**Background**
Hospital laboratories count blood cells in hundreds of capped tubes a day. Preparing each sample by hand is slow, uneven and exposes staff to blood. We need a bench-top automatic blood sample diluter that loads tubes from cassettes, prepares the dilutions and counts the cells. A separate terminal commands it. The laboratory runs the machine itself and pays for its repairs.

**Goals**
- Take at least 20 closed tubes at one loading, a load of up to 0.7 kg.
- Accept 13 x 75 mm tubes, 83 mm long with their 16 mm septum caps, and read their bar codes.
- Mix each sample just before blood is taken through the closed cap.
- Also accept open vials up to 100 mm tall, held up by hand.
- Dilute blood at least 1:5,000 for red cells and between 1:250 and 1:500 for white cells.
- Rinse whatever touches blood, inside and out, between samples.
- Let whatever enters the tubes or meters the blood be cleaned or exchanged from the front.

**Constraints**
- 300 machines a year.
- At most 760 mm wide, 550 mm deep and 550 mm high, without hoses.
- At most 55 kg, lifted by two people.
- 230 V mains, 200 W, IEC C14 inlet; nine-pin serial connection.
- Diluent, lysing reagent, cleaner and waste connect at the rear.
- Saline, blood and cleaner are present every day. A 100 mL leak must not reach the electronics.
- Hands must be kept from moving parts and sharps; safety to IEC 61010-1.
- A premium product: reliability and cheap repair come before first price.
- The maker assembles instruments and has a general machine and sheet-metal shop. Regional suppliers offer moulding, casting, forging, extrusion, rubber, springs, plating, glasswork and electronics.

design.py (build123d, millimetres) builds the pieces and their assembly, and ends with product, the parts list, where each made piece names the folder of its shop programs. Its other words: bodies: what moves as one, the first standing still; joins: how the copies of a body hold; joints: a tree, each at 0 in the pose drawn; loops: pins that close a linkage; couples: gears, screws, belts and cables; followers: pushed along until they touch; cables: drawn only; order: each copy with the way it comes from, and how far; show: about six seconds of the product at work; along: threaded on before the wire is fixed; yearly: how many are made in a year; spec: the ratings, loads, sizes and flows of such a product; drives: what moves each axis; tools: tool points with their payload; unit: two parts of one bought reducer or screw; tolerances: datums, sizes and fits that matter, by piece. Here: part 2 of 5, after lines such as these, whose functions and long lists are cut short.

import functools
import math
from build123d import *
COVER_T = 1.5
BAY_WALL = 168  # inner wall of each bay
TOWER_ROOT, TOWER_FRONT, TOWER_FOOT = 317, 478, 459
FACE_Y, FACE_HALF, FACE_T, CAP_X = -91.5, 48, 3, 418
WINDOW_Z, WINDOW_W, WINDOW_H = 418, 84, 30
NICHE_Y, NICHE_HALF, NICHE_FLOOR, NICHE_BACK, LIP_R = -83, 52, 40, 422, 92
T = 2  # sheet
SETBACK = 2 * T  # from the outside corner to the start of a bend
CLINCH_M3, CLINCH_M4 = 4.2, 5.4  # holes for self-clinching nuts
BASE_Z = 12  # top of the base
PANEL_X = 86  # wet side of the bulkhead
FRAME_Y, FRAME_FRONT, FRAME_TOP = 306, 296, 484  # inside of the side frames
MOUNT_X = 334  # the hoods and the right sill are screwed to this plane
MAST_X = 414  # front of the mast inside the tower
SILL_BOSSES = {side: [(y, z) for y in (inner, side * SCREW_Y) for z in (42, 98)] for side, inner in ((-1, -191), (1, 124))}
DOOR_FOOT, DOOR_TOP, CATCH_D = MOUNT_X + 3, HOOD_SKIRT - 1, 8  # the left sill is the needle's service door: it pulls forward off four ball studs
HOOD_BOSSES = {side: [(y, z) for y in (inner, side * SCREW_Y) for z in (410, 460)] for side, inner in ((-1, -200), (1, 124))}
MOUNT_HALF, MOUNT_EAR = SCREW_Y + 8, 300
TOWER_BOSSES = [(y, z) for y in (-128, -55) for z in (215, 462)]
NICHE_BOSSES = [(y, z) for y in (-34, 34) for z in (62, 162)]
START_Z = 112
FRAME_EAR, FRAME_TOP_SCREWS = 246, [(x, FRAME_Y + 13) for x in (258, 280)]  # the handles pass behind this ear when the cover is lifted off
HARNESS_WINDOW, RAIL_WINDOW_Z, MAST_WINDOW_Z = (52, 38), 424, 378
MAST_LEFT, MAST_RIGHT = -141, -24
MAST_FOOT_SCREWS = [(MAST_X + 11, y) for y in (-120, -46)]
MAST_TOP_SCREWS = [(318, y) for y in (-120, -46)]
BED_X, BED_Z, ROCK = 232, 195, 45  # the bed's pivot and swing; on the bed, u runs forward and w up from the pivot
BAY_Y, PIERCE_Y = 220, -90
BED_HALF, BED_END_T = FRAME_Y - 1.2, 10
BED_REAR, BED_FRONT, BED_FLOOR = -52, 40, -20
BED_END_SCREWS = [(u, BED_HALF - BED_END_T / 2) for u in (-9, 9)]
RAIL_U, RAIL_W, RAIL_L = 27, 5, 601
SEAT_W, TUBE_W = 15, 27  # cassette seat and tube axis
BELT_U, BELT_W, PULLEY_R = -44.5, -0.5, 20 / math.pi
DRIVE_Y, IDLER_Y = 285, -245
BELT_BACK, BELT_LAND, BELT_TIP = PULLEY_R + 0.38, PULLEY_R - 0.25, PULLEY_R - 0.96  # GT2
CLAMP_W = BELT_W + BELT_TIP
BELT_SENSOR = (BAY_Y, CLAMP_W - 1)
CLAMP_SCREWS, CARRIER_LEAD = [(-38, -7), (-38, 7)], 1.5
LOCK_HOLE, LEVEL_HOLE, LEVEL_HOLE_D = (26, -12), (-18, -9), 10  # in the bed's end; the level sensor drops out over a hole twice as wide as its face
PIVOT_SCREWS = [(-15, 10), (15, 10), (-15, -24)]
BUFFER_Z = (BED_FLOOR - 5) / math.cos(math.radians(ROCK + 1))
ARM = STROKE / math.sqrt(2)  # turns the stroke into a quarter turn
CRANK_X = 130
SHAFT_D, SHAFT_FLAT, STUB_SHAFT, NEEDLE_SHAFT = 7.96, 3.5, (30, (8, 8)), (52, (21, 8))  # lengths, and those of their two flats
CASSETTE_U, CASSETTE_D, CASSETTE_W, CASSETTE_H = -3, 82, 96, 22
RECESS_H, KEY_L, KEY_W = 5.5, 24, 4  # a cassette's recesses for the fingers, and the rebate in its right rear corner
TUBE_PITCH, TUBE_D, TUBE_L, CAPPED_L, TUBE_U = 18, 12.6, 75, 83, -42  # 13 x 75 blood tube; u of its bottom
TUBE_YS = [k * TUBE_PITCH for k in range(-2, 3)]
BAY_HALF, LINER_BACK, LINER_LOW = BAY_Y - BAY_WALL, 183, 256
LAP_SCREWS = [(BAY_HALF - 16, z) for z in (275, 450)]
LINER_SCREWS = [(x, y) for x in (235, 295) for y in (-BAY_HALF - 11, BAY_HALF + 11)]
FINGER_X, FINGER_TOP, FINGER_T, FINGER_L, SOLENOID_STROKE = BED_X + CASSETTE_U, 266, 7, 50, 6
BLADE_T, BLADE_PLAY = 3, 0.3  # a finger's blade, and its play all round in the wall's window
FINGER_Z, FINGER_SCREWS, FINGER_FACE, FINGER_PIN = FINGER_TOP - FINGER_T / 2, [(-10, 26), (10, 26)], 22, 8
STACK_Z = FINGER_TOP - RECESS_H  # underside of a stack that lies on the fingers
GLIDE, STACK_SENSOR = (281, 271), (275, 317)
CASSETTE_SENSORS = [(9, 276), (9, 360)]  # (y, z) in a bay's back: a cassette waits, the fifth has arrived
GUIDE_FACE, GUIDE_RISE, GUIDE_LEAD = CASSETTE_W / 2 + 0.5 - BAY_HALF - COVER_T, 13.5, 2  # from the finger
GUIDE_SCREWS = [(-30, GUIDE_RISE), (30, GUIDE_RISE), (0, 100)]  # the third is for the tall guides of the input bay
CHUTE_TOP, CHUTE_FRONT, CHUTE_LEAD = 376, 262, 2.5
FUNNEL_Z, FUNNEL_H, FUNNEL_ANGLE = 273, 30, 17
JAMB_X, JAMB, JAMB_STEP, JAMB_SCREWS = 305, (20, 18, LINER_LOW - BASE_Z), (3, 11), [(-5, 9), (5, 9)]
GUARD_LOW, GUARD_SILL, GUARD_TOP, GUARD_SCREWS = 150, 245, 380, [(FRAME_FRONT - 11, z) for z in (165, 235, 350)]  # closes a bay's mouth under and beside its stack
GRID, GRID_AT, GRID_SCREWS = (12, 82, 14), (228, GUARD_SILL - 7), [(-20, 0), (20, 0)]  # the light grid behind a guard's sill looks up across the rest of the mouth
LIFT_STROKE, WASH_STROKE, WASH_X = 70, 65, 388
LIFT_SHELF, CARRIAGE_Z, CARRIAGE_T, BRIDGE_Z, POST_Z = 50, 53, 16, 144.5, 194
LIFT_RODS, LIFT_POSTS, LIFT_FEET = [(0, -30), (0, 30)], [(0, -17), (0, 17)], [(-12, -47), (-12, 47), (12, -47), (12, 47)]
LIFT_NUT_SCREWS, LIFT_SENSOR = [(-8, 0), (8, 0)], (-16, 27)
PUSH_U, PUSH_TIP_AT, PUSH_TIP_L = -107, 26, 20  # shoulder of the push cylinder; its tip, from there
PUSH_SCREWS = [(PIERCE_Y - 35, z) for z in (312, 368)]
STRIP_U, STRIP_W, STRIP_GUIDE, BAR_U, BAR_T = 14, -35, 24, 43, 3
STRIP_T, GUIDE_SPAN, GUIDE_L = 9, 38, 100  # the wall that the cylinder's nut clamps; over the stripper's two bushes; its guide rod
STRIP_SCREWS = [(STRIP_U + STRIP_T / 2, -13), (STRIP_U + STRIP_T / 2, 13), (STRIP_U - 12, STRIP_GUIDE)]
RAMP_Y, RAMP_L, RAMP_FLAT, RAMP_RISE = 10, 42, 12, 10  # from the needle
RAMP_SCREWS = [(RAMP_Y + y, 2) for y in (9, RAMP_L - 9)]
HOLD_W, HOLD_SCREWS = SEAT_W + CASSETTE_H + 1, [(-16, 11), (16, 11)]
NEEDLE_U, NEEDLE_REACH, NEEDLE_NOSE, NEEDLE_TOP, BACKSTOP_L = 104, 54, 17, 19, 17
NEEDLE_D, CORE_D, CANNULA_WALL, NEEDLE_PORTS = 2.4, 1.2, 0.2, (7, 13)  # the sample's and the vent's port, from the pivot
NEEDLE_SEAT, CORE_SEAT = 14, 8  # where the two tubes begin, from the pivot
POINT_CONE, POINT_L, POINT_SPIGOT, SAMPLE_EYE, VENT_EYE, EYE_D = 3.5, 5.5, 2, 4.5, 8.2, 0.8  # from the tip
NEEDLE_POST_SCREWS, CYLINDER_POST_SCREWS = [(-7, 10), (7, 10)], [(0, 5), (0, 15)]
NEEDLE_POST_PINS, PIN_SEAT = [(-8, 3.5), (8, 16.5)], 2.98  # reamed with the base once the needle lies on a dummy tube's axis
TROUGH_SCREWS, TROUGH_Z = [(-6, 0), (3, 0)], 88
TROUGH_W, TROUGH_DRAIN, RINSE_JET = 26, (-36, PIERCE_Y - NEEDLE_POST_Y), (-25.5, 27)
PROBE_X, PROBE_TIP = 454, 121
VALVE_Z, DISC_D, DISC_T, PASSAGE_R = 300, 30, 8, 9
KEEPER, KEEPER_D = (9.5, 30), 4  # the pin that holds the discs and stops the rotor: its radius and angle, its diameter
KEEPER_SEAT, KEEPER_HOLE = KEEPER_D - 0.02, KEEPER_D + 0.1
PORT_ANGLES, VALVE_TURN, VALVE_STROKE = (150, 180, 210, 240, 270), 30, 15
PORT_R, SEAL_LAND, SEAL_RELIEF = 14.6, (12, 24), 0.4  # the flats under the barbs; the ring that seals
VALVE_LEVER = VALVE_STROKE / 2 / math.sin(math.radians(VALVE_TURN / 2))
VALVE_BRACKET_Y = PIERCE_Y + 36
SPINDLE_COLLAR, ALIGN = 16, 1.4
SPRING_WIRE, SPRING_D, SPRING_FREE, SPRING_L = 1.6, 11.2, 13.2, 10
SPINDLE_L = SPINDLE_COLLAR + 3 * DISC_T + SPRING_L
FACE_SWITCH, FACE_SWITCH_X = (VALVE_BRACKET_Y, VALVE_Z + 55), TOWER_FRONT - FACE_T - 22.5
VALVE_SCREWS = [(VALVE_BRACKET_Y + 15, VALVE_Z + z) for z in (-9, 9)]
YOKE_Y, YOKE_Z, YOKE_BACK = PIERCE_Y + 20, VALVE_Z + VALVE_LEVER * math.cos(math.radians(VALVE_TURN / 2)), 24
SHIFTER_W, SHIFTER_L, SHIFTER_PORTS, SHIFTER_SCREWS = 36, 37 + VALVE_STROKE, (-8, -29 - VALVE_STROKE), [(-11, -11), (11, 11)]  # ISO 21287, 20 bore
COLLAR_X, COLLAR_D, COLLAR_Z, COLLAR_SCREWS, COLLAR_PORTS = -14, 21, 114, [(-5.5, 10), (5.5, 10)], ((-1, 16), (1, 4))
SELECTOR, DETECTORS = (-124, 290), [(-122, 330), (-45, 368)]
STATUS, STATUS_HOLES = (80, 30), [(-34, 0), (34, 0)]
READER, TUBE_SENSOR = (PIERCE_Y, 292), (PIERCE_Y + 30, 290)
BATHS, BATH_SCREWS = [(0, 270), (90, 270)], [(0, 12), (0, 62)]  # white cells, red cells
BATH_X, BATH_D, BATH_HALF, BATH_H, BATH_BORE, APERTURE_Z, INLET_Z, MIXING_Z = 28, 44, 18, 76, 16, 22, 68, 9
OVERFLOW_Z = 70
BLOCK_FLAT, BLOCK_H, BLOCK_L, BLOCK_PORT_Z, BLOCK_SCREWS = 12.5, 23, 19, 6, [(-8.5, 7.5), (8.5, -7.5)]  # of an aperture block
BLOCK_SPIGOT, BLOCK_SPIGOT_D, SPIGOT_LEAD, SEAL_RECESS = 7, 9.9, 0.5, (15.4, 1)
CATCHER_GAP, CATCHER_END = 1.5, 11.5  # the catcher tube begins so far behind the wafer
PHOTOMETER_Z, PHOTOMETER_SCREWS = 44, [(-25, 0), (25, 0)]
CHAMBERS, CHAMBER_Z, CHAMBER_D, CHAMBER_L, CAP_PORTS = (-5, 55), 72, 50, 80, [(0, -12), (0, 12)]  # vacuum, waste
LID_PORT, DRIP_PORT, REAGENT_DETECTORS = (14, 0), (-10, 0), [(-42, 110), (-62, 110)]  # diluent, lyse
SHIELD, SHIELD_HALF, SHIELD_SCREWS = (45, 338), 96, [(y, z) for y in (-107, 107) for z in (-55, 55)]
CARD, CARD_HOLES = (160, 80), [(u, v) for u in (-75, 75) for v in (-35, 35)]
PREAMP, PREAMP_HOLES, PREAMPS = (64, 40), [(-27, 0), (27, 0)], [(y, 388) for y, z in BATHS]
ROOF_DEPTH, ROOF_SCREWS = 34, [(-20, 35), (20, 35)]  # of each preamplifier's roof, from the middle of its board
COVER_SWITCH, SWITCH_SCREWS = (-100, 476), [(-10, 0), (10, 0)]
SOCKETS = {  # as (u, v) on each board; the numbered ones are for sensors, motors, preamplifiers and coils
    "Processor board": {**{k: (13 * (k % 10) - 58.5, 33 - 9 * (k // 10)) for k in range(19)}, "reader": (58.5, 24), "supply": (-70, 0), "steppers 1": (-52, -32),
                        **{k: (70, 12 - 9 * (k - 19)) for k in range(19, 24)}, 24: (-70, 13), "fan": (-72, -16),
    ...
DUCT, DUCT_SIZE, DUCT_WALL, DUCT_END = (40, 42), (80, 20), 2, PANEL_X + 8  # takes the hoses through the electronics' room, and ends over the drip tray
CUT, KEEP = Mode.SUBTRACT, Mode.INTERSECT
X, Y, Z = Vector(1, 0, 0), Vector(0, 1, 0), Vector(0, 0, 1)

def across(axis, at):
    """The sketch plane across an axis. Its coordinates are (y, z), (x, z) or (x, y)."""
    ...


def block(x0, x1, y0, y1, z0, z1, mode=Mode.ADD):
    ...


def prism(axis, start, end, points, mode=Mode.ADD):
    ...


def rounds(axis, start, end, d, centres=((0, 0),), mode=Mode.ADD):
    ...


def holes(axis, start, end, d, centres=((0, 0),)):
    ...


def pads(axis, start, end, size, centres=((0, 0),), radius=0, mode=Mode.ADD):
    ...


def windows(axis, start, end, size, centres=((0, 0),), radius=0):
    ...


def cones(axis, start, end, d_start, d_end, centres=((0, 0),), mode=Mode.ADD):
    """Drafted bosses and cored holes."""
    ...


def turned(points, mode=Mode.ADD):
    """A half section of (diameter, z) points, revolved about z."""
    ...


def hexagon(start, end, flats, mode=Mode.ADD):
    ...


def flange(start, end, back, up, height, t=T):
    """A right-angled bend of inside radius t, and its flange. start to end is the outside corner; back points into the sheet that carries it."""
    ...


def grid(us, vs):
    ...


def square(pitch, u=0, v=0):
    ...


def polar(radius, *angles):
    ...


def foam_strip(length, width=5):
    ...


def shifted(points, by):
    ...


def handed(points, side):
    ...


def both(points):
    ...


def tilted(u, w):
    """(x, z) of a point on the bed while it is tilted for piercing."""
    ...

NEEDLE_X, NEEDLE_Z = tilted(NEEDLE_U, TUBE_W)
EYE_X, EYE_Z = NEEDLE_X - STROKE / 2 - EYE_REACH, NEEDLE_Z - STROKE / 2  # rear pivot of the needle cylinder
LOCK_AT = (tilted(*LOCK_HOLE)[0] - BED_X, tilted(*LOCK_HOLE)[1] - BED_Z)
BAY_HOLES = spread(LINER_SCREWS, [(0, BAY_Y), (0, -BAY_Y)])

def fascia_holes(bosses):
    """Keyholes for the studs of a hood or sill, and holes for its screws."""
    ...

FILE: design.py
def make_top_rail():
    top = FRAME_TOP + T
    edge = [(218, FRAME_Y + T), (FRAME_EAR, FRAME_Y + T), (FRAME_EAR, FRAME_Y + 20), (MOUNT_EAR, FRAME_Y + 20), (MOUNT_EAR + 4, MOUNT_HALF), (MOUNT_X - SETBACK, MOUNT_HALF)]
    with BuildPart() as rail:
        prism("z", FRAME_TOP, top, handed(edge, -1) + edge[::-1])
        flange((MOUNT_X, -MOUNT_HALF, top), (MOUNT_X, MOUNT_HALF, top), -X, -Z, 94)
        block(MOUNT_X - T, MOUNT_X, PIERCE_Y - 25, PIERCE_Y + 42, READER[1] - 16, top - 94)  # tongue for the reader and the tube sensor
        holes("z", FRAME_TOP, top, 4.5, both(FRAME_TOP_SCREWS))
        holes("z", FRAME_TOP, top, 3.4, BAY_HOLES)
        holes("z", FRAME_TOP, top, CLINCH_M4, MAST_TOP_SCREWS)
        fascia_holes(HOOD_BOSSES.values())
        holes("x", MOUNT_X - T, MOUNT_X, 3.4, shifted([(-12, 0), (12, 0)], READER) + shifted([(0, -6), (0, 6)], TUBE_SENSOR))
        windows("x", MOUNT_X - T, MOUNT_X, HARNESS_WINDOW, [(PIERCE_Y, RAIL_WINDOW_Z)], 9)
    return rail.part


def make_mast():
    back, top = MAST_X - T, FRAME_TOP + 2 * T
    with BuildPart() as mast:
        block(back, MAST_X, MAST_LEFT + SETBACK, MAST_RIGHT - SETBACK, BASE_Z + SETBACK, top - SETBACK)
        flange((back, MAST_LEFT + SETBACK, BASE_Z), (back, MAST_RIGHT - SETBACK, BASE_Z), Z, X, 20)
        flange((MAST_X, MAST_LEFT + SETBACK, top), (MAST_X, MAST_RIGHT - SETBACK, top), -Z, -X, 106)
        for y, way in ((MAST_LEFT, Y), (MAST_RIGHT, -Y)):
            flange((MAST_X, y, 64), (MAST_X, y, 450), way, -X, 16)
        holes("z", BASE_Z, BASE_Z + T, CLINCH_M4, MAST_FOOT_SCREWS)
        holes("z", top - T, top, 4.5, MAST_TOP_SCREWS)
        holes("x", back, MAST_X, CLINCH_M4, VALVE_SCREWS + TOWER_BOSSES + shifted(STATUS_HOLES, (FACE_Y, WINDOW_Z)))
        holes("x", back, MAST_X, 3.2, shifted(NICHE_BOSSES, (NICHE_Y, 0)) + DETECTORS)
        holes("x", back, MAST_X, 12.2, [(NICHE_Y, START_Z), (YOKE_Y, YOKE_Z), SELECTOR])
        holes("x", back, MAST_X, 5.5, shifted(SHIFTER_SCREWS, (YOKE_Y, YOKE_Z)))
        windows("x", back, MAST_X, (52, WASH_STROKE + 14), [(PIERCE_Y, POST_Z + 1 + WASH_STROKE / 2)], 3)  # wash arm
        windows("x", back, MAST_X, HARNESS_WINDOW, [(PIERCE_Y, MAST_WINDOW_Z)], 9)
    return mast.part


def bay_side(side, back, width):
    """A side wall of a bay, with its share of the back; y from the bay's middle."""
    t, inner, outer, front, low = COVER_T, side * BAY_HALF, side * (BAY_HALF + COVER_T), TOWER_ROOT - 0.5, FINGER_TOP + 2
    with BuildPart() as wall:
        prism("y", inner, outer, [(back + 2 * t, FRAME_TOP - 2 * t), (back + 2 * t, low), (195, low), (200, LINER_LOW), (front, LINER_LOW), (front, FRAME_TOP - 2 * t)])
        flange((back, outer, low), (back, outer, FRAME_TOP - 2 * t), X, -side * Y, width, t)
        flange((222, inner, FRAME_TOP), (308, inner, FRAME_TOP), -Z, side * Y, 18, t)
        windows("y", inner, outer, (FINGER_L + 2 * BLADE_PLAY, BLADE_T + 2 * BLADE_PLAY), [(FINGER_X, FINGER_TOP - BLADE_T / 2)])
        holes("y", inner, outer, CLINCH_M3, shifted(GUIDE_SCREWS, (FINGER_X, FINGER_Z)))
        holes("y", inner, outer, 3.4, shifted(FINGER_SCREWS, (FINGER_X, FINGER_Z)) + shifted([(-6, 0), (6, 0)], STACK_SENSOR))
        holes("y", inner, outer, 4.5, [GLIDE, STACK_SENSOR])
        holes("z", FRAME_TOP - t, FRAME_TOP, CLINCH_M3, LINER_SCREWS)
        holes("x", back, back + t, CLINCH_M3 if side < 0 else 3.4, LAP_SCREWS)
        if side < 0:
            holes("x", back, back + t, 5, CASSETTE_SENSORS)  # M5 x 0.5
    return wall.part


def make_bay_liner():
    return bay_side(-1, LINER_BACK - COVER_T, 2 * BAY_HALF - 0.5)


def make_bay_wall():
    return bay_side(1, LINER_BACK - 2 * COVER_T, 26)


GLIDE_STEM, GLIDE_HEAD, GLIDE_GROOVE = [(3.7, -4.5), (4.3, -4.2), (4.3, 0), (13, 0)], [(13, 2), (9, 3.4)], (3.2, -1.7, 0.65)  # DIN 6799 groove


def make_glide():
    """Steers a cassette past the wall of its bay; a clip holds its stem."""
    d, z, width = GLIDE_GROOVE
    with BuildPart() as glide:
        turned([(0, GLIDE_STEM[0][1]), *GLIDE_STEM, *GLIDE_HEAD, (0, GLIDE_HEAD[-1][1])])
        turned([(d, z), (6, z), (6, z - width), (d, z - width)], CUT)
    return glide.part


def make_jamb():
    """Edges the passage out of a bay and props the liner; y from the bay's wall."""
    with BuildPart() as jamb:
        prism("x", -JAMB[0] / 2, JAMB[0] / 2, [(0, 0), (JAMB[1], 0), (JAMB[1], JAMB[2] - JAMB_STEP[1]), (JAMB_STEP[0], JAMB[2] - JAMB_STEP[1]), (JAMB_STEP[0], JAMB[2]), (0, JAMB[2])])
        holes("z", 0, 11, 4, JAMB_SCREWS)
        holes("y", JAMB[1] - 9, JAMB[1], 3, [(0, SILL_BOSSES[-1][1][1] - BASE_Z + z) for z, _ in SWITCH_SCREWS])  # for the door's switch
    return jamb.part


def bay_guard(side):
    """Keeps hands from the bed, the lift and the passage to the needle."""
    inner, wall, frame, back = BAY_WALL + JAMB[1] - 0.5, BAY_Y + BAY_HALF + COVER_T + 1.5, side * FRAME_Y, FRAME_FRONT - T
    edge = [(FRAME_Y - SETBACK, GUARD_LOW), (inner, GUARD_LOW, 2), (inner, GUARD_SILL, 2), (wall, GUARD_SILL, 2), (wall, GUARD_TOP, 2), (FRAME_Y - SETBACK, GUARD_TOP)]
    with BuildPart() as guard:
        prism("x", back, FRAME_FRONT, [(side * y, *rest) for y, *rest in edge])
        flange((FRAME_FRONT, frame, GUARD_LOW), (FRAME_FRONT, frame, GUARD_TOP), -side * Y, -X, 17.5)
        holes("y", frame - side * T, frame, CLINCH_M4, GUARD_SCREWS)
        holes("x", back, FRAME_FRONT, 3.4, shifted(GRID_SCREWS, (side * GRID_AT[0], GRID_AT[1])))
    return guard.part


def make_left_guard():
    return bay_guard(-1)


def make_right_guard():
    return bay_guard(1)


# ================================================================ Stack fingers: z runs out of the bay from the liner's outer face, y up
FINGER_NOSE, FINGER_STEP, FINGER_HEEL = -10, 1.5, 12


def make_stack_finger():
    """Its blade enters the recess in a cassette's side and carries the stack. The blade never leaves the wall's window, and the heel never enters it."""
    with BuildPart() as finger:
        pads("z", FINGER_NOSE, FINGER_HEEL, (FINGER_L, FINGER_T))
        block(-FINGER_L, FINGER_L, -FINGER_T, FINGER_T / 2 - BLADE_T, FINGER_NOSE, FINGER_STEP, CUT)
        holes("z", 4.5, FINGER_HEEL, 4.1)
        holes("y", -FINGER_T / 2, FINGER_T / 2, 1.5, [(0, FINGER_PIN)])
    return finger.part


def make_stack_guide():
    """Holds the corners of the lowest cassette in the output bay; its lead-in faces down, where cassettes come from."""
    half, wall, face = CASSETTE_D / 2 + 0.5, -COVER_T, GUIDE_FACE
    side = [(half + 0.5, wall), (half + 2.5, wall - 2), (half + 2.5, face - 4), (half, face - 4), (half, face, 3)]
    with BuildPart() as guide:
        prism("y", GUIDE_RISE - 8, GUIDE_RISE + 6, side + [(-u, *rest) for u, *rest in reversed(side)])
        chamfer([e for e in guide.edges().group_by(Axis.Y)[0] if abs(e.center().X) < half + 0.1 and e.center().Z < face + 0.1], GUIDE_LEAD)
        with Locations(*[Plane((x, y, face), z_dir=-Z) for x, y in GUIDE_SCREWS[:2]]):
            CounterSinkHole(1.7, 3.45, counter_sink_angle=90)
    return guide.part


CHUTE_FACE, CHUTE_RIM = CASSETTE_W / 2 + 0.5, FUNNEL_Z + FUNNEL_H
CHUTE_BEVEL = (CHUTE_FRONT + 0.5, CHUTE_RIM + 8)  # where the lead-in runs out


def input_guide(side):
    """Lines a side of the input bay for the stack's whole height; y from the bay's middle. Cassettes are slid in over its funnel."""
    back, rear, front = LINER_BACK + COVER_T, FINGER_X - CASSETTE_D / 2, FINGER_X + CASSETTE_D / 2 + 1.5
    face, low, mouth = side * CHUTE_FACE, FINGER_TOP + 2, front + FUNNEL_H * math.tan(math.radians(FUNNEL_ANGLE))
    with BuildPart() as guide:
        prism("y", face, side * BAY_HALF, [(back, low), (mouth + 3, low), (mouth + 3, CHUTE_RIM), (CHUTE_FRONT, CHUTE_RIM, 6), (CHUTE_FRONT, CHUTE_TOP), (back, CHUTE_TOP)])
        prism("y", face - side * 4, face, [(front, low), (mouth + 3, low), (mouth + 3, CHUTE_RIM), (mouth, CHUTE_RIM), (front, FUNNEL_Z)])
        block(back, rear - 1, face - side * 7, face, low, CHUTE_TOP)  # back stop
        if side > 0:  # the key: a cassette that is turned round or over stops against it
            key, foot = rear + KEY_L - 2, STACK_Z + CASSETTE_H + 4
            prism("y", face - KEY_W, face, [(back, low), (rear - 1, low), (rear - 1, foot, 6), (key, foot), (key, CHUTE_TOP), (back, CHUTE_TOP)])
        prism("z", CHUTE_BEVEL[1], CHUTE_TOP, [(CHUTE_FRONT - CHUTE_LEAD, face), (CHUTE_FRONT, face), (CHUTE_FRONT, face + side * CHUTE_LEAD)], CUT)
        cones("y", face, face + side * (CHUTE_LEAD + 0.5), 2 * CHUTE_LEAD + 1, 0, [CHUTE_BEVEL], CUT)
        holes("y", face, side * BAY_HALF, 7, shifted(FINGER_SCREWS, (FINGER_X, FINGER_Z)))  # for the heads of the finger's screws
        with Locations(*[Plane((x, face, z), z_dir=-side * Y) for x, z in shifted(GUIDE_SCREWS, (FINGER_X, FINGER_Z))]):
            CounterSinkHole(1.7, 3.45, counter_sink_angle=90)
    return guide.part


def make_left_guide():
    return input_guide(-1)


def make_right_guide():
    return input_guide(1)


def make_finger_bracket():
    with BuildPart() as bracket:
        block(-16, 16, 13, 13 + T, SETBACK, FINGER_FACE - SETBACK)
        flange((-16, 13, 0), (16, 13, 0), Z, Y, 20)
        flange((-16, 13 + T, FINGER_FACE), (16, 13 + T, FINGER_FACE), -Z, -Y, 23)  # flush with the solenoid: the rocking cassette passes under it
        holes("z", 0, T, CLINCH_M3, FINGER_SCREWS)
        holes("z", FINGER_FACE - T, FINGER_FACE, 10)  # M10 x 0.75; the solenoid is thread-locked
    return bracket.part


# ================================================================ Lift module, about its screw
def make_lift_stand():
    with BuildPart() as stand:
        block(-22, 22, -34, 34, LIFT_SHELF - T, LIFT_SHELF)
        for side in (-1, 1):
            flange((-22, side * 38, LIFT_SHELF), (22, side * 38, LIFT_SHELF), -side * Y, -Z, LIFT_SHELF - BASE_Z - SETBACK)
            flange((-22, side * 36, BASE_Z), (22, side * 36, BASE_Z), Z, side * Y, 18)
        holes("z", BASE_Z, LIFT_SHELF, 22.2)  # size 17 pilot
        holes("z", BASE_Z, LIFT_SHELF, 3.4, square(31))
        holes("z", BASE_Z, LIFT_SHELF, 4.5, LIFT_RODS + LIFT_FEET)
        holes("z", BASE_Z, LIFT_SHELF, 5, [LIFT_SENSOR])  # M5 x 0.5
    return stand.part


def make_lift_carriage():
    with BuildPart() as carriage:
        pads("z", 0, CARRIAGE_T, (32, 78), [(-4, 0)], 4)
        holes("z", 0, CARRIAGE_T, 10.5)
        holes("z", 0, CARRIAGE_T, 10, LIFT_RODS)  # reamed for bushes
        holes("z", 0, CARRIAGE_T, 6, LIFT_POSTS)  # reamed for the posts
        holes("z", CARRIAGE_T - 7, CARRIAGE_T, 3, LIFT_NUT_SCREWS)
    return carriage.part


def make_lift_bridge():
    with BuildPart() as bridge:
        pads("z", 0, 3, (20, 76), radius=4)
        holes("z", 0, 3, 9.5, LIFT_POSTS + [(0, 0)])
        holes("z", 0, 3, 4.5, LIFT_RODS)
    return bridge.part


POST_L = POST_Z - CARRIAGE_Z - CARRIAGE_T
POST_SPIGOT = [(5, -12), (6.03, -11), (6.03, 0), (8, 0)]


def make_lift_post():
    with BuildPart() as post:
        turned([(0, -12), *POST_SPIGOT, (8, POST_L), (0, POST_L)])
        holes("z", POST_L - 11, POST_L, 4)
    return post.part


def make_platform():
    with BuildPart() as platform:
        pads("z", 0, 4, (26, 70), radius=4)
        with Locations(*[(x, y, 4) for x, y in LIFT_POSTS]):
            CounterSinkHole(2.25, 4.6, counter_sink_angle=90)
    return platform.part


# ================================================================ Rocking bed, about its pivot
def make_bed():
    with BuildPart() as bed:
        block(BED_REAR + SETBACK, BED_FRONT - SETBACK, -BED_HALF, BED_HALF, BED_FLOOR, BED_FLOOR + T)
        flange((BED_REAR, -BED_HALF, BED_FLOOR), (BED_REAR, BED_HALF, BED_FLOOR), X, Z, 38)
        flange((BED_FRONT, -BED_HALF, BED_FLOOR), (BED_FRONT, BED_HALF, BED_FLOOR), -X, Z, 30)
        windows("z", BED_FLOOR, BED_FLOOR + T, (56, 84), [(0, -BAY_Y), (0, BAY_Y)], 4)  # the lifts rise through these
        holes("z", BED_FLOOR, BED_FLOOR + T, 5.1, both(BED_END_SCREWS))  # the ends slide in these to set the end play
        holes("z", BED_FLOOR, BED_FLOOR + T, 4.5, shifted(STRIP_SCREWS, (0, PIERCE_Y)))
        holes("x", BED_REAR, BED_REAR + T, 22.2, [(DRIVE_Y, BELT_W)])
        holes("x", BED_REAR, BED_REAR + T, 3.4, square(26, DRIVE_Y, BELT_W))
        windows("x", BED_REAR, BED_REAR + T, (10, 5.2), [(IDLER_Y, BELT_W)], 2.5)  # the idler slides here to tension the belt
        holes("x", BED_REAR, BED_REAR + T, 5, [BELT_SENSOR])  # M5 x 0.5
        holes("x", BED_REAR, BED_REAR + T, CLINCH_M3, shifted(HOLD_SCREWS, (PIERCE_Y, 0)))
        holes("x", BED_FRONT - T, BED_FRONT, CLINCH_M3, shifted(RAMP_SCREWS, (PIERCE_Y, 0)))
    return bed.part


def make_bed_end():
    """y = 0 is the inner face."""
    with BuildPart() as end:
        pads("y", 0, BED_END_T, (70, 30), [(0, BED_FLOOR + T + 15)], 2)
        holes("y", 0, BED_END_T, 8)  # reamed for the stub shaft
        holes("y", 0, 6.5, 8.1, [(-RAIL_U, RAIL_W), (RAIL_U, RAIL_W)])
        holes("y", 0, BED_END_T, 6.1, [LOCK_HOLE])
        holes("y", 0, BED_END_T, LEVEL_HOLE_D, [LEVEL_HOLE])
        holes("z", 0, 12, 4, [(0, BED_END_T / 2)])
        holes("z", BED_FLOOR + T, BED_FLOOR + T + 11, 4, [(u, BED_END_T / 2) for u, y in BED_END_SCREWS])
    return end.part


def flatted_shaft(length, flats):
    with BuildPart() as shaft:
        turned([(0, 0), (7, 0), (SHAFT_D, 0.5), (SHAFT_D, length - 0.5), (7, length), (0, length)])
        block(SHAFT_FLAT, 5, -5, 5, 0, flats[0], CUT)
        block(SHAFT_FLAT, 5, -5, 5, length - flats[1], length, CUT)
    return shaft.part


def make_stub_shaft():
    return flatted_shaft(*STUB_SHAFT)

def make_pivot_plate():
    with BuildPart() as plate:
        pads("y", 0, 8, (54, 62), [(0, -13)], 5)
        holes("y", 0, 8, 9, [(0, BUFFER_Z)])  # clears the buffer's nut
        holes("y", 0, 8, 10)  # reamed for the bush
        holes("y", 0, 8, 12, [LOCK_AT])  # M12 x 1
        holes("y", 0, 8, 5, [LEVEL_HOLE])  # M5 x 0.5
        holes("y", 0, 8, 3, PIVOT_SCREWS)
    return plate.part


def make_crank():
    """Hangs down from its shaft; y = 0 is the inner face."""
    with BuildPart() as crank:
        with BuildSketch(across("y", 0)):
            with Locations((0, -ARM / 2 + 2)):
                SlotOverall(ARM + 20, 16, rotation=90)
        extrude(amount=8, dir=Y)
        holes("y", 0, 8, 8)  # reamed
        holes("y", 0, 8, 5, [(0, -ARM)])
        holes("z", 0, 12, 4, [(0, 4)])
    return crank.part


def make_driver_rod():
    length = BED_X - CRANK_X
    with BuildPart() as rod:
        with BuildSketch():
            with Locations((length / 2, 0)):
                SlotCenterToCenter(length, 18)
        extrude(amount=4)
        holes("z", 0, 4, 8, [(0, 0), (length, 0)])  # reamed for bushes
    return rod.part


def make_carrier():
    deck, half = SEAT_W - 3.5, CASSETTE_W / 2 + 8
    with BuildPart() as carrier:
        pads("z", deck, SEAT_W + 3.5, (88.5, 2 * half), [(CASSETTE_U - 0.25, 0)], 3)
        pads("z", RAIL_W - 6, deck, (12, 12), grid((-RAIL_U, RAIL_U), (7 - half, half - 7)), 1)
        pads("z", CLAMP_W, deck, (15, 24), [(-40, 0)], 1)
        block(-50, BELT_U + 3.3, -13, 13, 0, BELT_W + BELT_BACK - 0.3, CUT)  # the clamp squeezes the belt here
        windows("z", SEAT_W, SEAT_W + 4, (CASSETTE_D + 0.6, CASSETTE_W + 0.6), [(CASSETTE_U, 0)], 3)
        chamfer(carrier.faces().sort_by(Axis.Z)[-1].inner_wires()[0].edges(), CARRIER_LEAD)
        windows("z", deck, SEAT_W, (34, 78), radius=4)
        holes("y", -half, half, 8.2, [(-RAIL_U, RAIL_W), (RAIL_U, RAIL_W)])
        holes("z", CLAMP_W, SEAT_W, 3.4, CLAMP_SCREWS)
        holes("z", CLAMP_W + 6, SEAT_W, 6.5, CLAMP_SCREWS)
    return carrier.part


def make_belt_clamp():
    with BuildPart() as clamp:
        pads("z", -T, 0, (15.5, 24), [(-41, 0)], 1)
        holes("z", -T, 0, CLINCH_M3, CLAMP_SCREWS)
    return clamp.part


LIPS, CRADLES, PAD, PAD_L = ((-12, -3), (11, 19)), (-14.5, 21.3), (-1, 9), 84  # along a cassette, from its middle; a skirted cap reaches back to 24
TUBE_Z = TUBE_W - SEAT_W
LABEL_SLOT, CRADLE_W, RIB_T = 8, 14.4, 2.4  # the bar code shows between the lips; a labelled tube of 13.6 passes
LIP_Z = round(TUBE_Z + math.sqrt(TUBE_D ** 2 - LABEL_SLOT ** 2) / 2, 1)


def tapered(z0, z1, size, centre=(0, 0), radius=0, taper=0.6, mode=Mode.ADD):
    with BuildSketch(across("z", z0)) as sketch:
        with Locations(centre):
            RectangleRounded(*size, radius) if radius else Rectangle(*size)
    extrude(sketch.sketch, amount=z1 - z0, taper=taper, mode=mode)


def cassette_windows(mode):
    """Openings from below: through the floor to the undersides of the lips, and the recesses for the fingers."""
    edge = (CASSETTE_W - RIB_T) / 2
    ribs = [-edge] + [y + TUBE_PITCH / 2 for y in TUBE_YS[:-1]] + [edge]
    for u0, u1 in LIPS:
        for y0, y1 in zip(ribs, ribs[1:]):
            tapered(0, LIP_Z, (u1 - u0 + 2, y1 - y0 - RIB_T), ((u0 + u1) / 2, (y0 + y1) / 2), taper=2, mode=mode)
    for side in (-1, 1):
        tapered(0, RECESS_H, (FINGER_L + 4.5, 11), (0, side * CASSETTE_W / 2), taper=2, mode=mode)


def make_cassette():
    def slots(u0, u1, width, low):
        r = width / 2
        for y in TUBE_YS:
            prism("x", u0, u1, [(y - r - 0.25, top), (y - r, low), (y + r, low), (y + r + 0.25, top)], CUT)

    def notches(u0, u1, width):
        slots(u0, u1, width, TUBE_Z)
        holes("x", u0, u1, width, [(y, TUBE_Z) for y in TUBE_YS])

    half, top = CASSETTE_D / 2, CASSETTE_H + 1
    with BuildPart() as cassette:
        tapered(0, CASSETTE_H, (CASSETTE_D, CASSETTE_W), radius=3.5)
        tapered(2, CASSETTE_H, (CASSETTE_D + 10, CASSETTE_W - 4.6), (6.8, 0), 1.5, -0.6, CUT)
        notches(-half - 1, 3 - half, 10)  # the push rod enters here
        for u in CRADLES:  # these also carry the next cassette
            tapered(2, CASSETTE_H, (2.2, CASSETTE_W - 2), (u, 0))
            notches(u - 1.3, u + 1.3, CRADLE_W)
        for u0, u1 in LIPS:
            tapered(2, LIP_Z + 2.2, (u1 - u0, CASSETTE_W - 2), ((u0 + u1) / 2, 0))
            slots(u0 - 0.5, u1 + 0.5, LABEL_SLOT, LIP_Z)
        cassette_windows(CUT)
        tapered(0, CASSETTE_H, (2 * KEY_L, 2 * KEY_W), (-half, CASSETTE_W / 2), taper=-0.6, mode=CUT)  # passes the key of the input bay
        for end, side in grid((-1, 1), (-1, 1)):  # the corners are cut off, so that it can't wedge between the guides
            prism("y", side * TUBE_YS[-1], side * CASSETTE_W, [(end * (half + 1), top - 6), (end * (half - 5), top), (end * (half + 1), top)], CUT)
    return cassette.part


def make_grip_pad():
    """Presses the tubes against the lips."""
    return foam_strip(PAD_L, PAD[1] - PAD[0])


# ================================================================ Piercer
def make_push_bracket():
    y, nose, high, low = PIERCE_Y - 22, PUSH_U + T, TUBE_W + 17, TUBE_W - 17
    (x0, z0), (x1, z1) = tilted(nose, low), tilted(nose, high)
    along = Vector(*tilted(1, 0)) - Vector(*tilted(0, 0))
    back = Vector(-along.X, 0, -along.Y)
    with BuildPart() as bracket:
        prism("y", y, y + T, [(PANEL_X + SETBACK, 296), tilted(nose - 30, low), tilted(nose - SETBACK, low), tilted(nose - SETBACK, high), (104, 384), (PANEL_X + SETBACK, 384)])
        flange((PANEL_X, y + T, 296), (PANEL_X, y + T, 384), X, -Y, 22)
        flange((x0, y, z0), (x1, y, z1), back, Y, 40)
        holes("x", PANEL_X, PANEL_X + T, 4.5, PUSH_SCREWS)
        x, z = tilted(nose, TUBE_W)
        with Locations(Plane((x, PIERCE_Y, z), z_dir=back)):
            Cylinder(8.1, 10, mode=CUT)
    return bracket.part


def make_push_tip():
    """Set and locked against a jam nut: at the stroke's end the needle's vent eye lies 5 past the septum."""
    with BuildPart() as tip:
        turned([(0, 0), (9, 0), (9, PUSH_TIP_L - 1), (7, PUSH_TIP_L), (0, PUSH_TIP_L)])
        holes("z", 0, 15, 6)
    return tip.part


def make_seating_ramp():
    """Pushes each tube home before it reaches the stripper bar; y from the needle."""
    face, back, end = BAR_U - 1, BED_FRONT + 16, RAMP_Y + RAMP_L
    with BuildPart() as ramp:
        block(BED_FRONT, back, RAMP_Y, end, -4, 10)
        prism("z", 10, TUBE_W + 6, [(face + 2, RAMP_Y), (face, RAMP_Y + RAMP_FLAT / 2), (face, RAMP_Y + RAMP_FLAT), (face + RAMP_RISE, end), (back, end), (back, RAMP_Y)])
        holes("x", BED_FRONT, back, 3.4, RAMP_SCREWS)
    return ramp.part


def make_retainer():
    """Reaches over the cassette's rear wall on both sides of the push rod, and keeps it in its seat; y from the needle."""
    back, half, gap, top = BED_REAR - T, 22, 7, HOLD_W + T
    side = [(half, 4, 3), (half, top - SETBACK), (gap, top - SETBACK), (gap, 18, 3)]
    with BuildPart() as retainer:
        prism("x", back, BED_REAR, side + [(-y, *rest) for y, *rest in reversed(side)])
        for way in (-1, 1):
            flange((back, way * gap, top), (back, way * half, top), -Z, X, 13)
        holes("x", back, BED_REAR, 3.4, HOLD_SCREWS)
    return retainer.part


def make_stripper_block():
    """y from the needle. Its two bushes take the stripper's tilting moment off the cylinder."""
    front, middle = STRIP_U + STRIP_T, BED_FLOOR - 14
    with BuildPart() as mount:
        pads("x", STRIP_U, front, (54, 28), [(STRIP_GUIDE - 16, middle)], 2)
        pads("x", front - GUIDE_SPAN, STRIP_U, (22, 28), [(STRIP_GUIDE, middle)], 2)
        holes("x", STRIP_U, front, 16.5, [(0, STRIP_W)])  # the cylinder is pushed in with its ports to the left, and held by its nut
        holes("x", front - GUIDE_SPAN, front, 12, [(STRIP_GUIDE, STRIP_W)])  # reamed for the bushes
        holes("z", BED_FLOOR - 11, BED_FLOOR, 4, STRIP_SCREWS)
    return mount.part


def make_stripper_bar():
    with BuildPart() as bar:
        prism("x", 0, BAR_T, [(-8, TUBE_W + 8, 7), (-8, STRIP_W - 8, 7), (STRIP_GUIDE + 8, STRIP_W - 8, 5), (STRIP_GUIDE + 8, STRIP_W + 8, 5), (8, STRIP_W + 8, 4), (8, TUBE_W + 8, 7)])
        holes("x", 0, BAR_T, 9, [(0, TUBE_W)])  # the needle passes here; the cap's face is 14 across
        holes("x", 0, BAR_T, 6.6, [(0, STRIP_W)])  # the piston rod finds its own place in this
        holes("x", 0, BAR_T, 4.3, [(STRIP_GUIDE, STRIP_W)])
    return bar.part


def make_needle_block():
    """About its pivot; the needle points to -x, the backstop to +z. Block and needle are exchanged as one: raised, they slide off the shaft to the left."""
    nose, (sample, vent), ports = -NEEDLE_NOSE, NEEDLE_PORTS, [(-x, 0) for x in NEEDLE_PORTS]
    with BuildPart() as holder:
        prism("y", -8, 13.9, [(nose, -9, 2), (9, -9, 2), (9, NEEDLE_TOP, 2), (nose + 10, NEEDLE_TOP, 2), (nose, NEEDLE_TOP - 10, 2)])
        holes("y", -8, 14, 8)  # reamed
        holes("x", nose, -NEEDLE_SEAT, NEEDLE_D + 0.1)  # both tubes are bonded in
        cones("x", nose, nose + 0.3, NEEDLE_D + 0.7, NEEDLE_D + 0.1, mode=CUT)
        holes("x", -NEEDLE_SEAT, 1 - vent, 2)
        holes("x", 1 - vent, 0.8 - sample, CORE_D + 0.1)
        holes("y", -8, -2.5, 3, ports)
        holes("y", -2.5, 0, 1, ports)
        holes("z", 6.5, NEEDLE_TOP, 4)
        holes("z", 0, NEEDLE_TOP, 4, [(0, 9)])
    return holder.part


SPIGOT_D = NEEDLE_D - 2 * CANNULA_WALL - 0.05  # of the point
POINT_Z = NEEDLE_REACH - POINT_L  # its shoulder; the needle's pieces are drawn along z from the block's pivot
CORE_END = POINT_Z - 0.5


def make_needle():
    """The room round the core vents the blood tube."""
    with BuildPart() as needle:
        rounds("z", NEEDLE_SEAT, POINT_Z, NEEDLE_D)
        holes("z", NEEDLE_SEAT, POINT_Z, NEEDLE_D - 2 * CANNULA_WALL)
        holes("x", 0, NEEDLE_D, EYE_D, [(0, NEEDLE_REACH - VENT_EYE)])
    return needle.part


def make_needle_core():
    """Carries the blood."""
    with BuildPart() as core:
        rounds("z", CORE_SEAT, CORE_END, CORE_D)
        holes("z", CORE_SEAT, CORE_END, CORE_D - 2 * CANNULA_WALL)
    return core.part


def make_needle_point():
    """A closed point, which parts the septum and cuts no plug; the blood enters at its side."""
    foot, eye = POINT_Z - POINT_SPIGOT, NEEDLE_REACH - SAMPLE_EYE
    with BuildPart() as point:
        turned([(0, foot), (SPIGOT_D, foot), (SPIGOT_D, POINT_Z), (NEEDLE_D, POINT_Z), (NEEDLE_D, NEEDLE_REACH - POINT_CONE), (0.1, NEEDLE_REACH), (0, NEEDLE_REACH)])
        holes("z", foot, CORE_END, CORE_D + 0.1)
        holes("z", foot, eye + 0.5, EYE_D)
        holes("x", -NEEDLE_D, 0, EYE_D, [(0, eye)])
    return point.part


def make_backstop():
    with BuildPart() as stop:
        turned([(0, -10), (3, -10), (4, -9.5), (4, -1.6), (3, -1.6), (3, 0), (12, 0), (12, BACKSTOP_L - 0.5), (11, BACKSTOP_L), (0, BACKSTOP_L)])
    return stop.part


def make_needle_shaft():
    return flatted_shaft(*NEEDLE_SHAFT)


def make_needle_post():
    """From the middle of its left lower edge."""
    rise = NEEDLE_Z - BASE_Z
    with BuildPart() as post:
        prism("y", 0, 20, [(-12, 0), (12, 0), (12, rise + 12, 10), (-12, rise + 12, 10)])
        holes("y", 0, 20, 10, [(0, rise)])  # reamed for bushes
        holes("y", 0, 9, 4, shifted(TROUGH_SCREWS, (0, TROUGH_Z - BASE_Z)))
        holes("z", 0, 11, 4, NEEDLE_POST_SCREWS)
        holes("z", 0, 12, PIN_SEAT, NEEDLE_POST_PINS)
    return post.part


def make_cylinder_post():
    rise = EYE_Z - BASE_Z
    with BuildPart() as post:
        block(-6, 6, 0, 20, 0, rise + 8)
        holes("y", 11, 20, 5, [(0, rise)])
        holes("z", 0, 11, 4, CYLINDER_POST_SCREWS)
    return post.part


def make_rod_eye():
    with BuildPart() as eye:
        prism("y", -6, 6, [(-6, 0), (6, 0), (6, 36, 5), (-6, 36, 5)])
        holes("y", -6, 6, 6.03, [(0, 30)])  # reamed
        holes("z", 0, 15, 6)
    return eye.part


def make_trough():
    """From the needle post's left face, at the height of the screws. The parked needle hangs in its well, where a jet rinses its outside."""
    rear, front, side = -49, -15, -TROUGH_W
    with BuildPart() as trough:
        prism("z", -7, 7, [(12, 0), (rear, 0), (rear, side, 4), (front, side, 4), (front, -4, 4), (12, -4)])
        prism("z", 7, 20, [(front, 0), (rear, 0), (rear, side, 4), (front, side, 4)])  # the needle swings out over this rim
        prism("z", 20, RINSE_JET[1] + 4, [(front, 0), (RINSE_JET[0] - 7.5, 0), (RINSE_JET[0] - 7.5, side), (front, side, 4)])
        windows("z", 3, RINSE_JET[1] + 4, (front - rear - 6, 10), [((front + rear) / 2, TROUGH_DRAIN[1])], 4.5)
        holes("z", -7, 3, 5, [TROUGH_DRAIN])
        holes("y", side, TROUGH_DRAIN[1], 3, [RINSE_JET])
        holes("y", -4, 0, 4.5, TROUGH_SCREWS)
    return trough.part


def make_valve_disc():
    """z = 0 is the sealing face, relieved to a ring that the spring presses with 2 bar."""
    with BuildPart() as disc:
        rounds("z", SEAL_RELIEF, DISC_T, DISC_D)
        rounds("z", 0, SEAL_RELIEF, SEAL_LAND[1])
        holes("z", 0, SEAL_RELIEF, SEAL_LAND[0])
        holes("z", 0, DISC_T, 6)  # reamed for the spindle
        holes("z", 0, DISC_T, KEEPER_HOLE, polar(*KEEPER))
        holes("z", 0, DISC_T / 2 + 0.5, 1, polar(PASSAGE_R, *PORT_ANGLES))
        for angle in PORT_ANGLES:
            with Locations(Rot(0, 0, angle) * Pos(PORT_R, 0, DISC_T / 2) * Rot(0, 90, 0)):
                Box(DISC_T, DISC_T, 1, align=(Align.CENTER, Align.CENTER, Align.MIN), mode=CUT)  # a flat for the barb's seal
                Cylinder(1.5, 2 * (PORT_R - PASSAGE_R - 1), mode=CUT)
                Cylinder(0.5, 2 * (PORT_R - PASSAGE_R + 0.5), mode=CUT)
    return disc.part


def make_valve_rotor():
    lever = 90 + VALVE_TURN / 2
    with BuildPart() as rotor:
        with BuildSketch() as plan:
            Circle(DISC_D / 2)
            with Locations(*polar(VALVE_LEVER / 2, lever)):
                SlotCenterToCenter(VALVE_LEVER, 10, rotation=lever)
            fillet([v for v in plan.vertices() if abs(Vector(v).length - DISC_D / 2) < 0.01 and v.Y > 5], 3)
            SlotArc(CenterArc((0, 0), KEEPER[0], KEEPER[1], VALVE_TURN, mode=Mode.PRIVATE), KEEPER_HOLE, mode=CUT)
        extrude(amount=DISC_T)
        holes("z", 0, DISC_T, 6.03)  # reamed
        holes("z", 0, DISC_T, 3.97, polar(VALVE_LEVER, lever))  # reamed for the drive pin
        holes("z", 0, DISC_T, 1, polar(PASSAGE_R, PORT_ANGLES[4]))  # from the probe to the selector
        holes("z", 0, DISC_T, 0.5, polar(PASSAGE_R, PORT_ANGLES[3]))  # 1.6 microlitres for the red cells
        holes("z", 0, DISC_T, 2.1, polar(PASSAGE_R, PORT_ANGLES[1]))  # 28 microlitres for the white cells
    return rotor.part


def make_valve_spindle():
    """The thumb screw seats on its end, which sets the spring's length."""
    with BuildPart() as spindle:
        turned([(0, 0), (26, 0), (26, SPINDLE_COLLAR), (5.97, SPINDLE_COLLAR), (5.97, SPINDLE_L - 0.4), (5.7, SPINDLE_L), (0, SPINDLE_L)])
        holes("z", 0, 11, 4)
        holes("z", SPINDLE_L - 13, SPINDLE_L, 4)
        holes("z", 0, SPINDLE_COLLAR, KEEPER_SEAT, polar(*KEEPER))  # reamed for the keeper pin
    return spindle.part


def make_valve_spring():
    with BuildPart() as spring:
        rounds("z", 0, SPRING_L, SPRING_D)
        holes("z", 0, SPRING_L, SPRING_D - 2 * SPRING_WIRE)
    return spring.part


def make_valve_bracket():
    """Its slots centre the probe in the wash collar; their screws are tightened with the collar in place."""
    y, low, high, arm = VALVE_BRACKET_Y, VALVE_Z - 16, VALVE_Z + 16, FACE_SWITCH[1] + 17
    with BuildPart() as bracket:
        prism("y", y, y + T, [(MAST_X + SETBACK, low), (PROBE_X + 16, low, 5), (PROBE_X + 16, high, 5), (FACE_SWITCH_X + 9, high, 3), (FACE_SWITCH_X + 9, arm, 3),
                              (FACE_SWITCH_X - 9, arm, 3), (FACE_SWITCH_X - 9, high, 3), (MAST_X + SETBACK, high)])
        flange((MAST_X, y, low), (MAST_X, y, high), X, Y, 22)
        windows("x", MAST_X, MAST_X + T, (4.5 + 2 * ALIGN, 4.5), VALVE_SCREWS, 2.2)
        windows("y", y, y + T, (4.2 + 2 * ALIGN, 4.2), [(PROBE_X, VALVE_Z)], 2)
        windows("y", y, y + T, (KEEPER_HOLE + 2 * ALIGN, KEEPER_HOLE), shifted(polar(*KEEPER), (PROBE_X, VALVE_Z)), 2)  # the keeper pin clocks the spindle
        holes("y", y, y + T, CLINCH_M3, [(FACE_SWITCH_X, FACE_SWITCH[1] + z) for z, _ in SWITCH_SCREWS])
    return bracket.part


def make_yoke():
    """About the drive pin."""
    with BuildPart() as yoke:
        pads("y", -6, 6, (YOKE_BACK + 6, 14), [(3 - YOKE_BACK / 2, 0)], 1)
        windows("y", -6, 6, (4.1, 7.5), radius=2)
        holes("x", -YOKE_BACK, -7, 8)  # M8
    return yoke.part


PROBE_L, HUB_L, HUB_D, HUB_BORE = VALVE_Z - PORT_R + 3.5 - PROBE_TIP, 14, 7, 3.1


def make_probe():
    with BuildPart() as probe:
        rounds("z", 0, PROBE_L, 3)  # M3 at the top
        holes("z", 0, PROBE_L, 1)
    return probe.part


def make_probe_hub():
    """Knurled. By it the probe is unscrewed and let down through its collar, before the valve is opened."""
    with BuildPart() as hub:
        turned([(HUB_BORE, 0), (HUB_D - 0.6, 0), (HUB_D, 0.3), (HUB_D, HUB_L - 0.3), (HUB_D - 0.6, HUB_L), (HUB_BORE, HUB_L)])
    return hub.part


def make_wash_arm():
    """Drawn at the foot of its stroke, about the lift's screw."""
    leg = PROBE_X + COLLAR_X - WASH_X
    with BuildPart() as arm:
        prism("z", POST_Z, POST_Z + T, [(-9, -23, 3), (10, -23, 3), (22, -11, 3), (leg - SETBACK, -11), (leg - SETBACK, 11), (22, 11, 3), (10, 23, 3), (-9, 23, 3)])
        flange((leg, -11, POST_Z + T), (leg, 11, POST_Z + T), -X, -Z, POST_Z + T - COLLAR_Z)
        holes("z", POST_Z, POST_Z + T, 4.5, LIFT_POSTS)
        holes("x", leg - T, leg, CLINCH_M3, shifted(COLLAR_SCREWS, (0, COLLAR_Z)))
    return arm.part


def make_wash_collar():
    """About the probe: the rinse enters above, and is sucked off below."""
    with BuildPart() as collar:
        pads("z", 0, 20, (COLLAR_D, 20), [(COLLAR_X + COLLAR_D / 2, 0)], 1)
        holes("z", 0, 20, 3.4)
        holes("x", COLLAR_X, COLLAR_X + COLLAR_D, 3.4, COLLAR_SCREWS)
        for side, z in COLLAR_PORTS:
            holes("y", side * 10, side * 5, 3, [(0, z)])
            holes("y", side * 5, 0, 1.2, [(0, z)])
    return collar.part


# ================================================================ Counting baths and chambers; x from the bulkhead
def make_bath():
    with BuildPart() as bath:
        pads("z", 0, BATH_H, (BATH_D, 2 * BATH_HALF), [(BATH_D / 2, 0)])
        holes("z", 16, BATH_H, BATH_BORE, [(BATH_X, 0)])
        cones("z", 16, 16 - 0.3 * (BATH_BORE - 5), BATH_BORE, 5, [(BATH_X, 0)], CUT)
        holes("z", 0, 16, 5, [(BATH_X, 0)])  # drain
        holes("x", BATH_X, BATH_D, 10, [(0, APERTURE_Z)])  # takes the aperture block's spigot
        holes("x", BATH_D - 8.5, BATH_D, 3, shifted(BLOCK_SCREWS, (0, APERTURE_Z)))
        holes("x", BATH_X, BATH_D, 5, [(0, OVERFLOW_Z)])
        holes("y", 0, BATH_HALF, 5, [(BATH_X, APERTURE_Z)])  # outer electrode
        holes("y", -BATH_HALF, 0, 3, [(BATH_X, INLET_Z)])
        holes("y", -BATH_HALF, 6 - BATH_HALF, 3, [(BATH_X, MIXING_Z)])  # mixing air
        holes("y", -BATH_HALF, 0, 2, [(BATH_X, MIXING_Z)])
        holes("x", 0, 11, 4, BATH_SCREWS)
    return bath.part


def make_aperture_block():
    """z = 0 seats on the bath; two screws clock it,

    The sweep enters at the side, passes the inner electrode, runs down round the catcher tube to the wafer, and leaves through that tube with the counted cells.
    """
    port, tip, seat = [(0, BLOCK_PORT_Z)], -BLOCK_SPIGOT, CATCHER_END - 3
    with BuildPart() as holder:
        pads("z", 0, BLOCK_L, (2 * BLOCK_FLAT, BLOCK_H), radius=1)
        holes("z", 0, SEAL_RECESS[1], SEAL_RECESS[0])
        turned([(0, tip), (BLOCK_SPIGOT_D - 2 * SPIGOT_LEAD, tip), (BLOCK_SPIGOT_D, tip + SPIGOT_LEAD), (BLOCK_SPIGOT_D, SEAL_RECESS[1]), (0, SEAL_RECESS[1])])
        holes("z", tip, seat, 4)
        holes("z", seat, CATCHER_END, 2.05)
        holes("z", CATCHER_END, BLOCK_L, 5)
        holes("z", 0, BLOCK_L, 3.4, BLOCK_SCREWS)
        holes("x", 5, BLOCK_FLAT, 5, port)
        holes("x", 0, 5, 2.5, port)
        holes("x", -BLOCK_FLAT, -6, 3, port)
        holes("x", -6, 0, 2, port)
    return holder.part


def make_photometer():
    slot = BATH_HALF + 0.3
    with BuildPart() as housing:
        pads("z", -8, 8, (BATH_D + 10, 64), [(BATH_D / 2 + 5, 0)], 2)
        block(0, BATH_D + 3, -slot, slot, -8, 8, CUT)
        fillet([e for e in housing.edges().filter_by(Axis.Z) if abs(e.center().X - BATH_D - 3) < 0.01], 3)
        holes("y", -32, 32, 5.1, [(BATH_X, 0)])
        holes("x", 0, 11, 4, PHOTOMETER_SCREWS)
    return housing.part


def make_shield():
    t, depth = COVER_T, 92
    with BuildPart() as shield:
        block(depth - t, depth, 2 * t - SHIELD_HALF, SHIELD_HALF - 2 * t, -76, 76)
        for side in (-1, 1):
            flange((depth, side * SHIELD_HALF, -76), (depth, side * SHIELD_HALF, 76), -side * Y, -X, depth - 2 * t, t)
            flange((0, side * (SHIELD_HALF - t), -76), (0, side * (SHIELD_HALF - t), 76), X, side * Y, 20, t)
        holes("x", 0, t, 4.5, SHIELD_SCREWS)
    return shield.part


def make_board_roof():
    """Keeps drips off a preamplifier; from the middle of its board. Its upper edge is sealed to the bulkhead."""
    t, half, low = COVER_T, PREAMP[0] / 2 + 4, PREAMP[1] / 2 + 3
    with BuildPart() as roof:
        block(2 * t, ROOF_DEPTH, -half, half, low, low + t)
        flange((0, -half, low), (0, half, low), X, Z, 18, t)
        holes("x", 0, t, 4.5, ROOF_SCREWS)
    return roof.part


def make_chamber_tube():
    with BuildPart() as tube:
        rounds("z", 0, CHAMBER_L, CHAMBER_D)
        holes("z", 0, CHAMBER_L, CHAMBER_D - 6)
    return tube.part


def chamber_end(ports):
    """z = 0 is the outer face."""
    with BuildPart() as cap:
        pads("z", 0, 14, (56, 56), radius=4)
        holes("z", 10, 14, CHAMBER_D + 0.2)
        holes("z", 0, 10, 5, ports)
        holes("x", -28, -17, 4, [(0, 5)])
    return cap.part


def make_chamber_cap():
    return chamber_end(CAP_PORTS)


def make_chamber_lid():
    return chamber_end(CAP_PORTS + [LID_PORT, DRIP_PORT])


def make_hose_duct():
    with BuildPart() as duct:
        pads("z", 0, DUCT_END - COVER_T, DUCT_SIZE, radius=2 * DUCT_WALL)
        windows("z", 0, DUCT_END - COVER_T, [size - 2 * DUCT_WALL for size in DUCT_SIZE], radius=DUCT_WALL)
    return duct.part


def tray_form(inset):
    """The drip tray upside down, as it is formed over its tool."""
    with BuildPart() as form:
        tapered(0, 16 - inset, (80 - 2 * inset, 150 - 2 * inset), radius=12 - inset, taper=8)
        fillet(form.edges().group_by(Axis.Z)[-1], 5 - inset)
    return form.part


def make_drip_tray():
    with BuildPart() as tray:
        add(tray_form(0))
        add(tray_form(1.5), mode=CUT)
    return tray.part


# ================================================================ Circuit boards, bare
def board(size, mounting, d=3.2):
    with BuildPart() as bare:
        pads("z", 0, 1.6, size, radius=2)
        holes("z", 0, 1.6, d, mounting)
    return bare.part


def make_card():
    return board(CARD, CARD_HOLES)


def make_valve_board():
    with BuildPart() as bare:
        add(make_card())
        holes("z", 0, 1.6, 1.6, shifted([(3.25, -3.48)], SOCKETS["Valve board"]["compressor"]))  # for the peg of a Hirose DF63 socket
    return bare.part


def make_preamplifier_board():
    return board(PREAMP, PREAMP_HOLES)


def make_status_board():
    return board(STATUS, STATUS_HOLES, 4.3)


# ================================================================ Bought parts
def button_screw(d, length):
    """ISO 7380."""
    head, high, key = {3: (5.7, 1.65, 2), 4: (7.6, 2.2, 2.5), 5: (9.5, 2.75, 3)}[d]
    with BuildPart() as screw:
        turned([(0, -length), (0.78 * d, -length), (d, 0.12 * d - length), (d, 0), (head, 0), (head, 0.15 * high), (0.9 * head, 0.4 * high), (0.8 * d, high), (0, high)])
        hexagon(0.4 * high, high, key, CUT)
    return screw.part


def countersunk_screw(d, length):
    """ISO 10642."""
    with BuildPart() as screw:
        turned([(0, -length), (0.8 * d, -length), (d, 0.1 * d - length), (d, -0.62 * d), (2.24 * d, 0), (0, 0)])
        hexagon(-0.4 * d, 0, (d + 1) / 2, CUT)
    return screw.part


def make_pan_screw():
    """ISO 7045, M3 x 6."""
    with BuildPart() as screw:
        turned([(0, -6), (2.3, -6), (3, -5.65), (3, 0), (5.6, 0), (5.6, 1.1), (3.2, 2.4), (0, 2.4)])
        for size in ((2.8, 0.7), (0.7, 2.8)):
            windows("z", 1, 2.4, size)
    return screw.part


def make_tapping_screw():
    with BuildPart() as screw:
        turned([(0, -9.5), (0.6, -9.5), (2.9, -7.2), (2.9, 0), (5.5, 0), (5.5, 1.4), (3.6, 2.4), (0, 2.4)])
        for size in ((3, 0.7), (0.7, 3)):
            windows("z", 1, 2.4, size)
    return screw.part


def make_set_screw():
    with BuildPart() as screw:
        turned([(0, -6), (3.1, -6), (4, -5.5), (4, 0), (0, 0)])
        hexagon(-2.3, 0, 2, CUT)
    return screw.part


def shoulder_screw(length, d=5):
    with BuildPart() as screw:
        turned([(0, -6), (d, -6), (d, 0), (5.97, 0), (5.97, length + 0.2), (10, length + 0.2), (10, length + 3.2), (0, length + 3.2)])
        hexagon(length + 1, length + 3.2, 3, CUT)
    return screw.part


def make_ball_stud():
    with BuildPart() as ball:
        turned([(0, -6), (4, -6), (4, 7), (0, 7)])
        hexagon(0, 2, 7)
        with Locations((0, 0, 7)):
            Sphere(2.5)
    return ball.part


def make_stud_catch():
    """z = 0 is the front of its sheet."""
    with BuildPart() as catch:
        turned([(5, 1), (12, 1), (12, 0), (CATCH_D, 0), (CATCH_D, -T), (CATCH_D + 1.5, -T), (CATCH_D - 1, -5), (5.2, -5), (5.2, -3.2), (4, -2.4), (4, 0)])
    return catch.part


def thin_nut(d, flats):
    with BuildPart() as nut:
        hexagon(0, d / 2, flats)
        holes("z", 0, d, d)
    return nut.part


def jam_nut(d, flats, corners):
    """Small pattern: it is no wider than the push tip, and follows that through the cassette's notch."""
    with BuildPart() as nut:
        hexagon(0, d / 2, flats)
        turned([(d, 0), (flats - 0.4, 0), (corners, 0.4), (corners, d / 2 - 0.4), (flats - 0.4, d / 2), (d, d / 2)], Mode.INTERSECT)
    return nut.part


def full_nut(d, flats, locking=False):
    with BuildPart() as nut:
        hexagon(0, 0.8 * d, flats)
        if locking:
            cones("z", 0.8 * d, 1.25 * d, flats - 0.4, flats - 1.4)
        holes("z", 0, 2 * d, d)
    return nut.part


def clinch_nut(d):
    shank, body = {3: (CLINCH_M3, 6.3), 4: (CLINCH_M4, 7.9)}[d]
    with BuildPart() as fastener:
        turned([(d, -0.9), (shank, -0.9), (shank, 0), (body, 0), (body, d / 2), (d, d / 2)])
    return fastener.part


def make_clinch_stud():
    with BuildPart() as fastener:
        turned([(0, 0), (4, 0), (4, 9.5), (3.1, 10), (0, 10)])
    return fastener.part


def make_glide_clip():
    with BuildPart() as clip:
        turned([(3.2, 0), (7, 0), (7, 0.6), (3.2, 0.6)])
        block(0, 4, -1.35, 1.35, 0, 0.6, CUT)
    return clip.part


def make_finger_pin():
    """About its middle."""
    with BuildPart() as pin:
        turned([(0.9, -4), (1.2, -4), (1.5, -3.65), (1.5, 3.65), (1.2, 4), (0.9, 4)])
        block(-0.09, 0.09, -1, 0, -4, 4, CUT)
    return pin.part
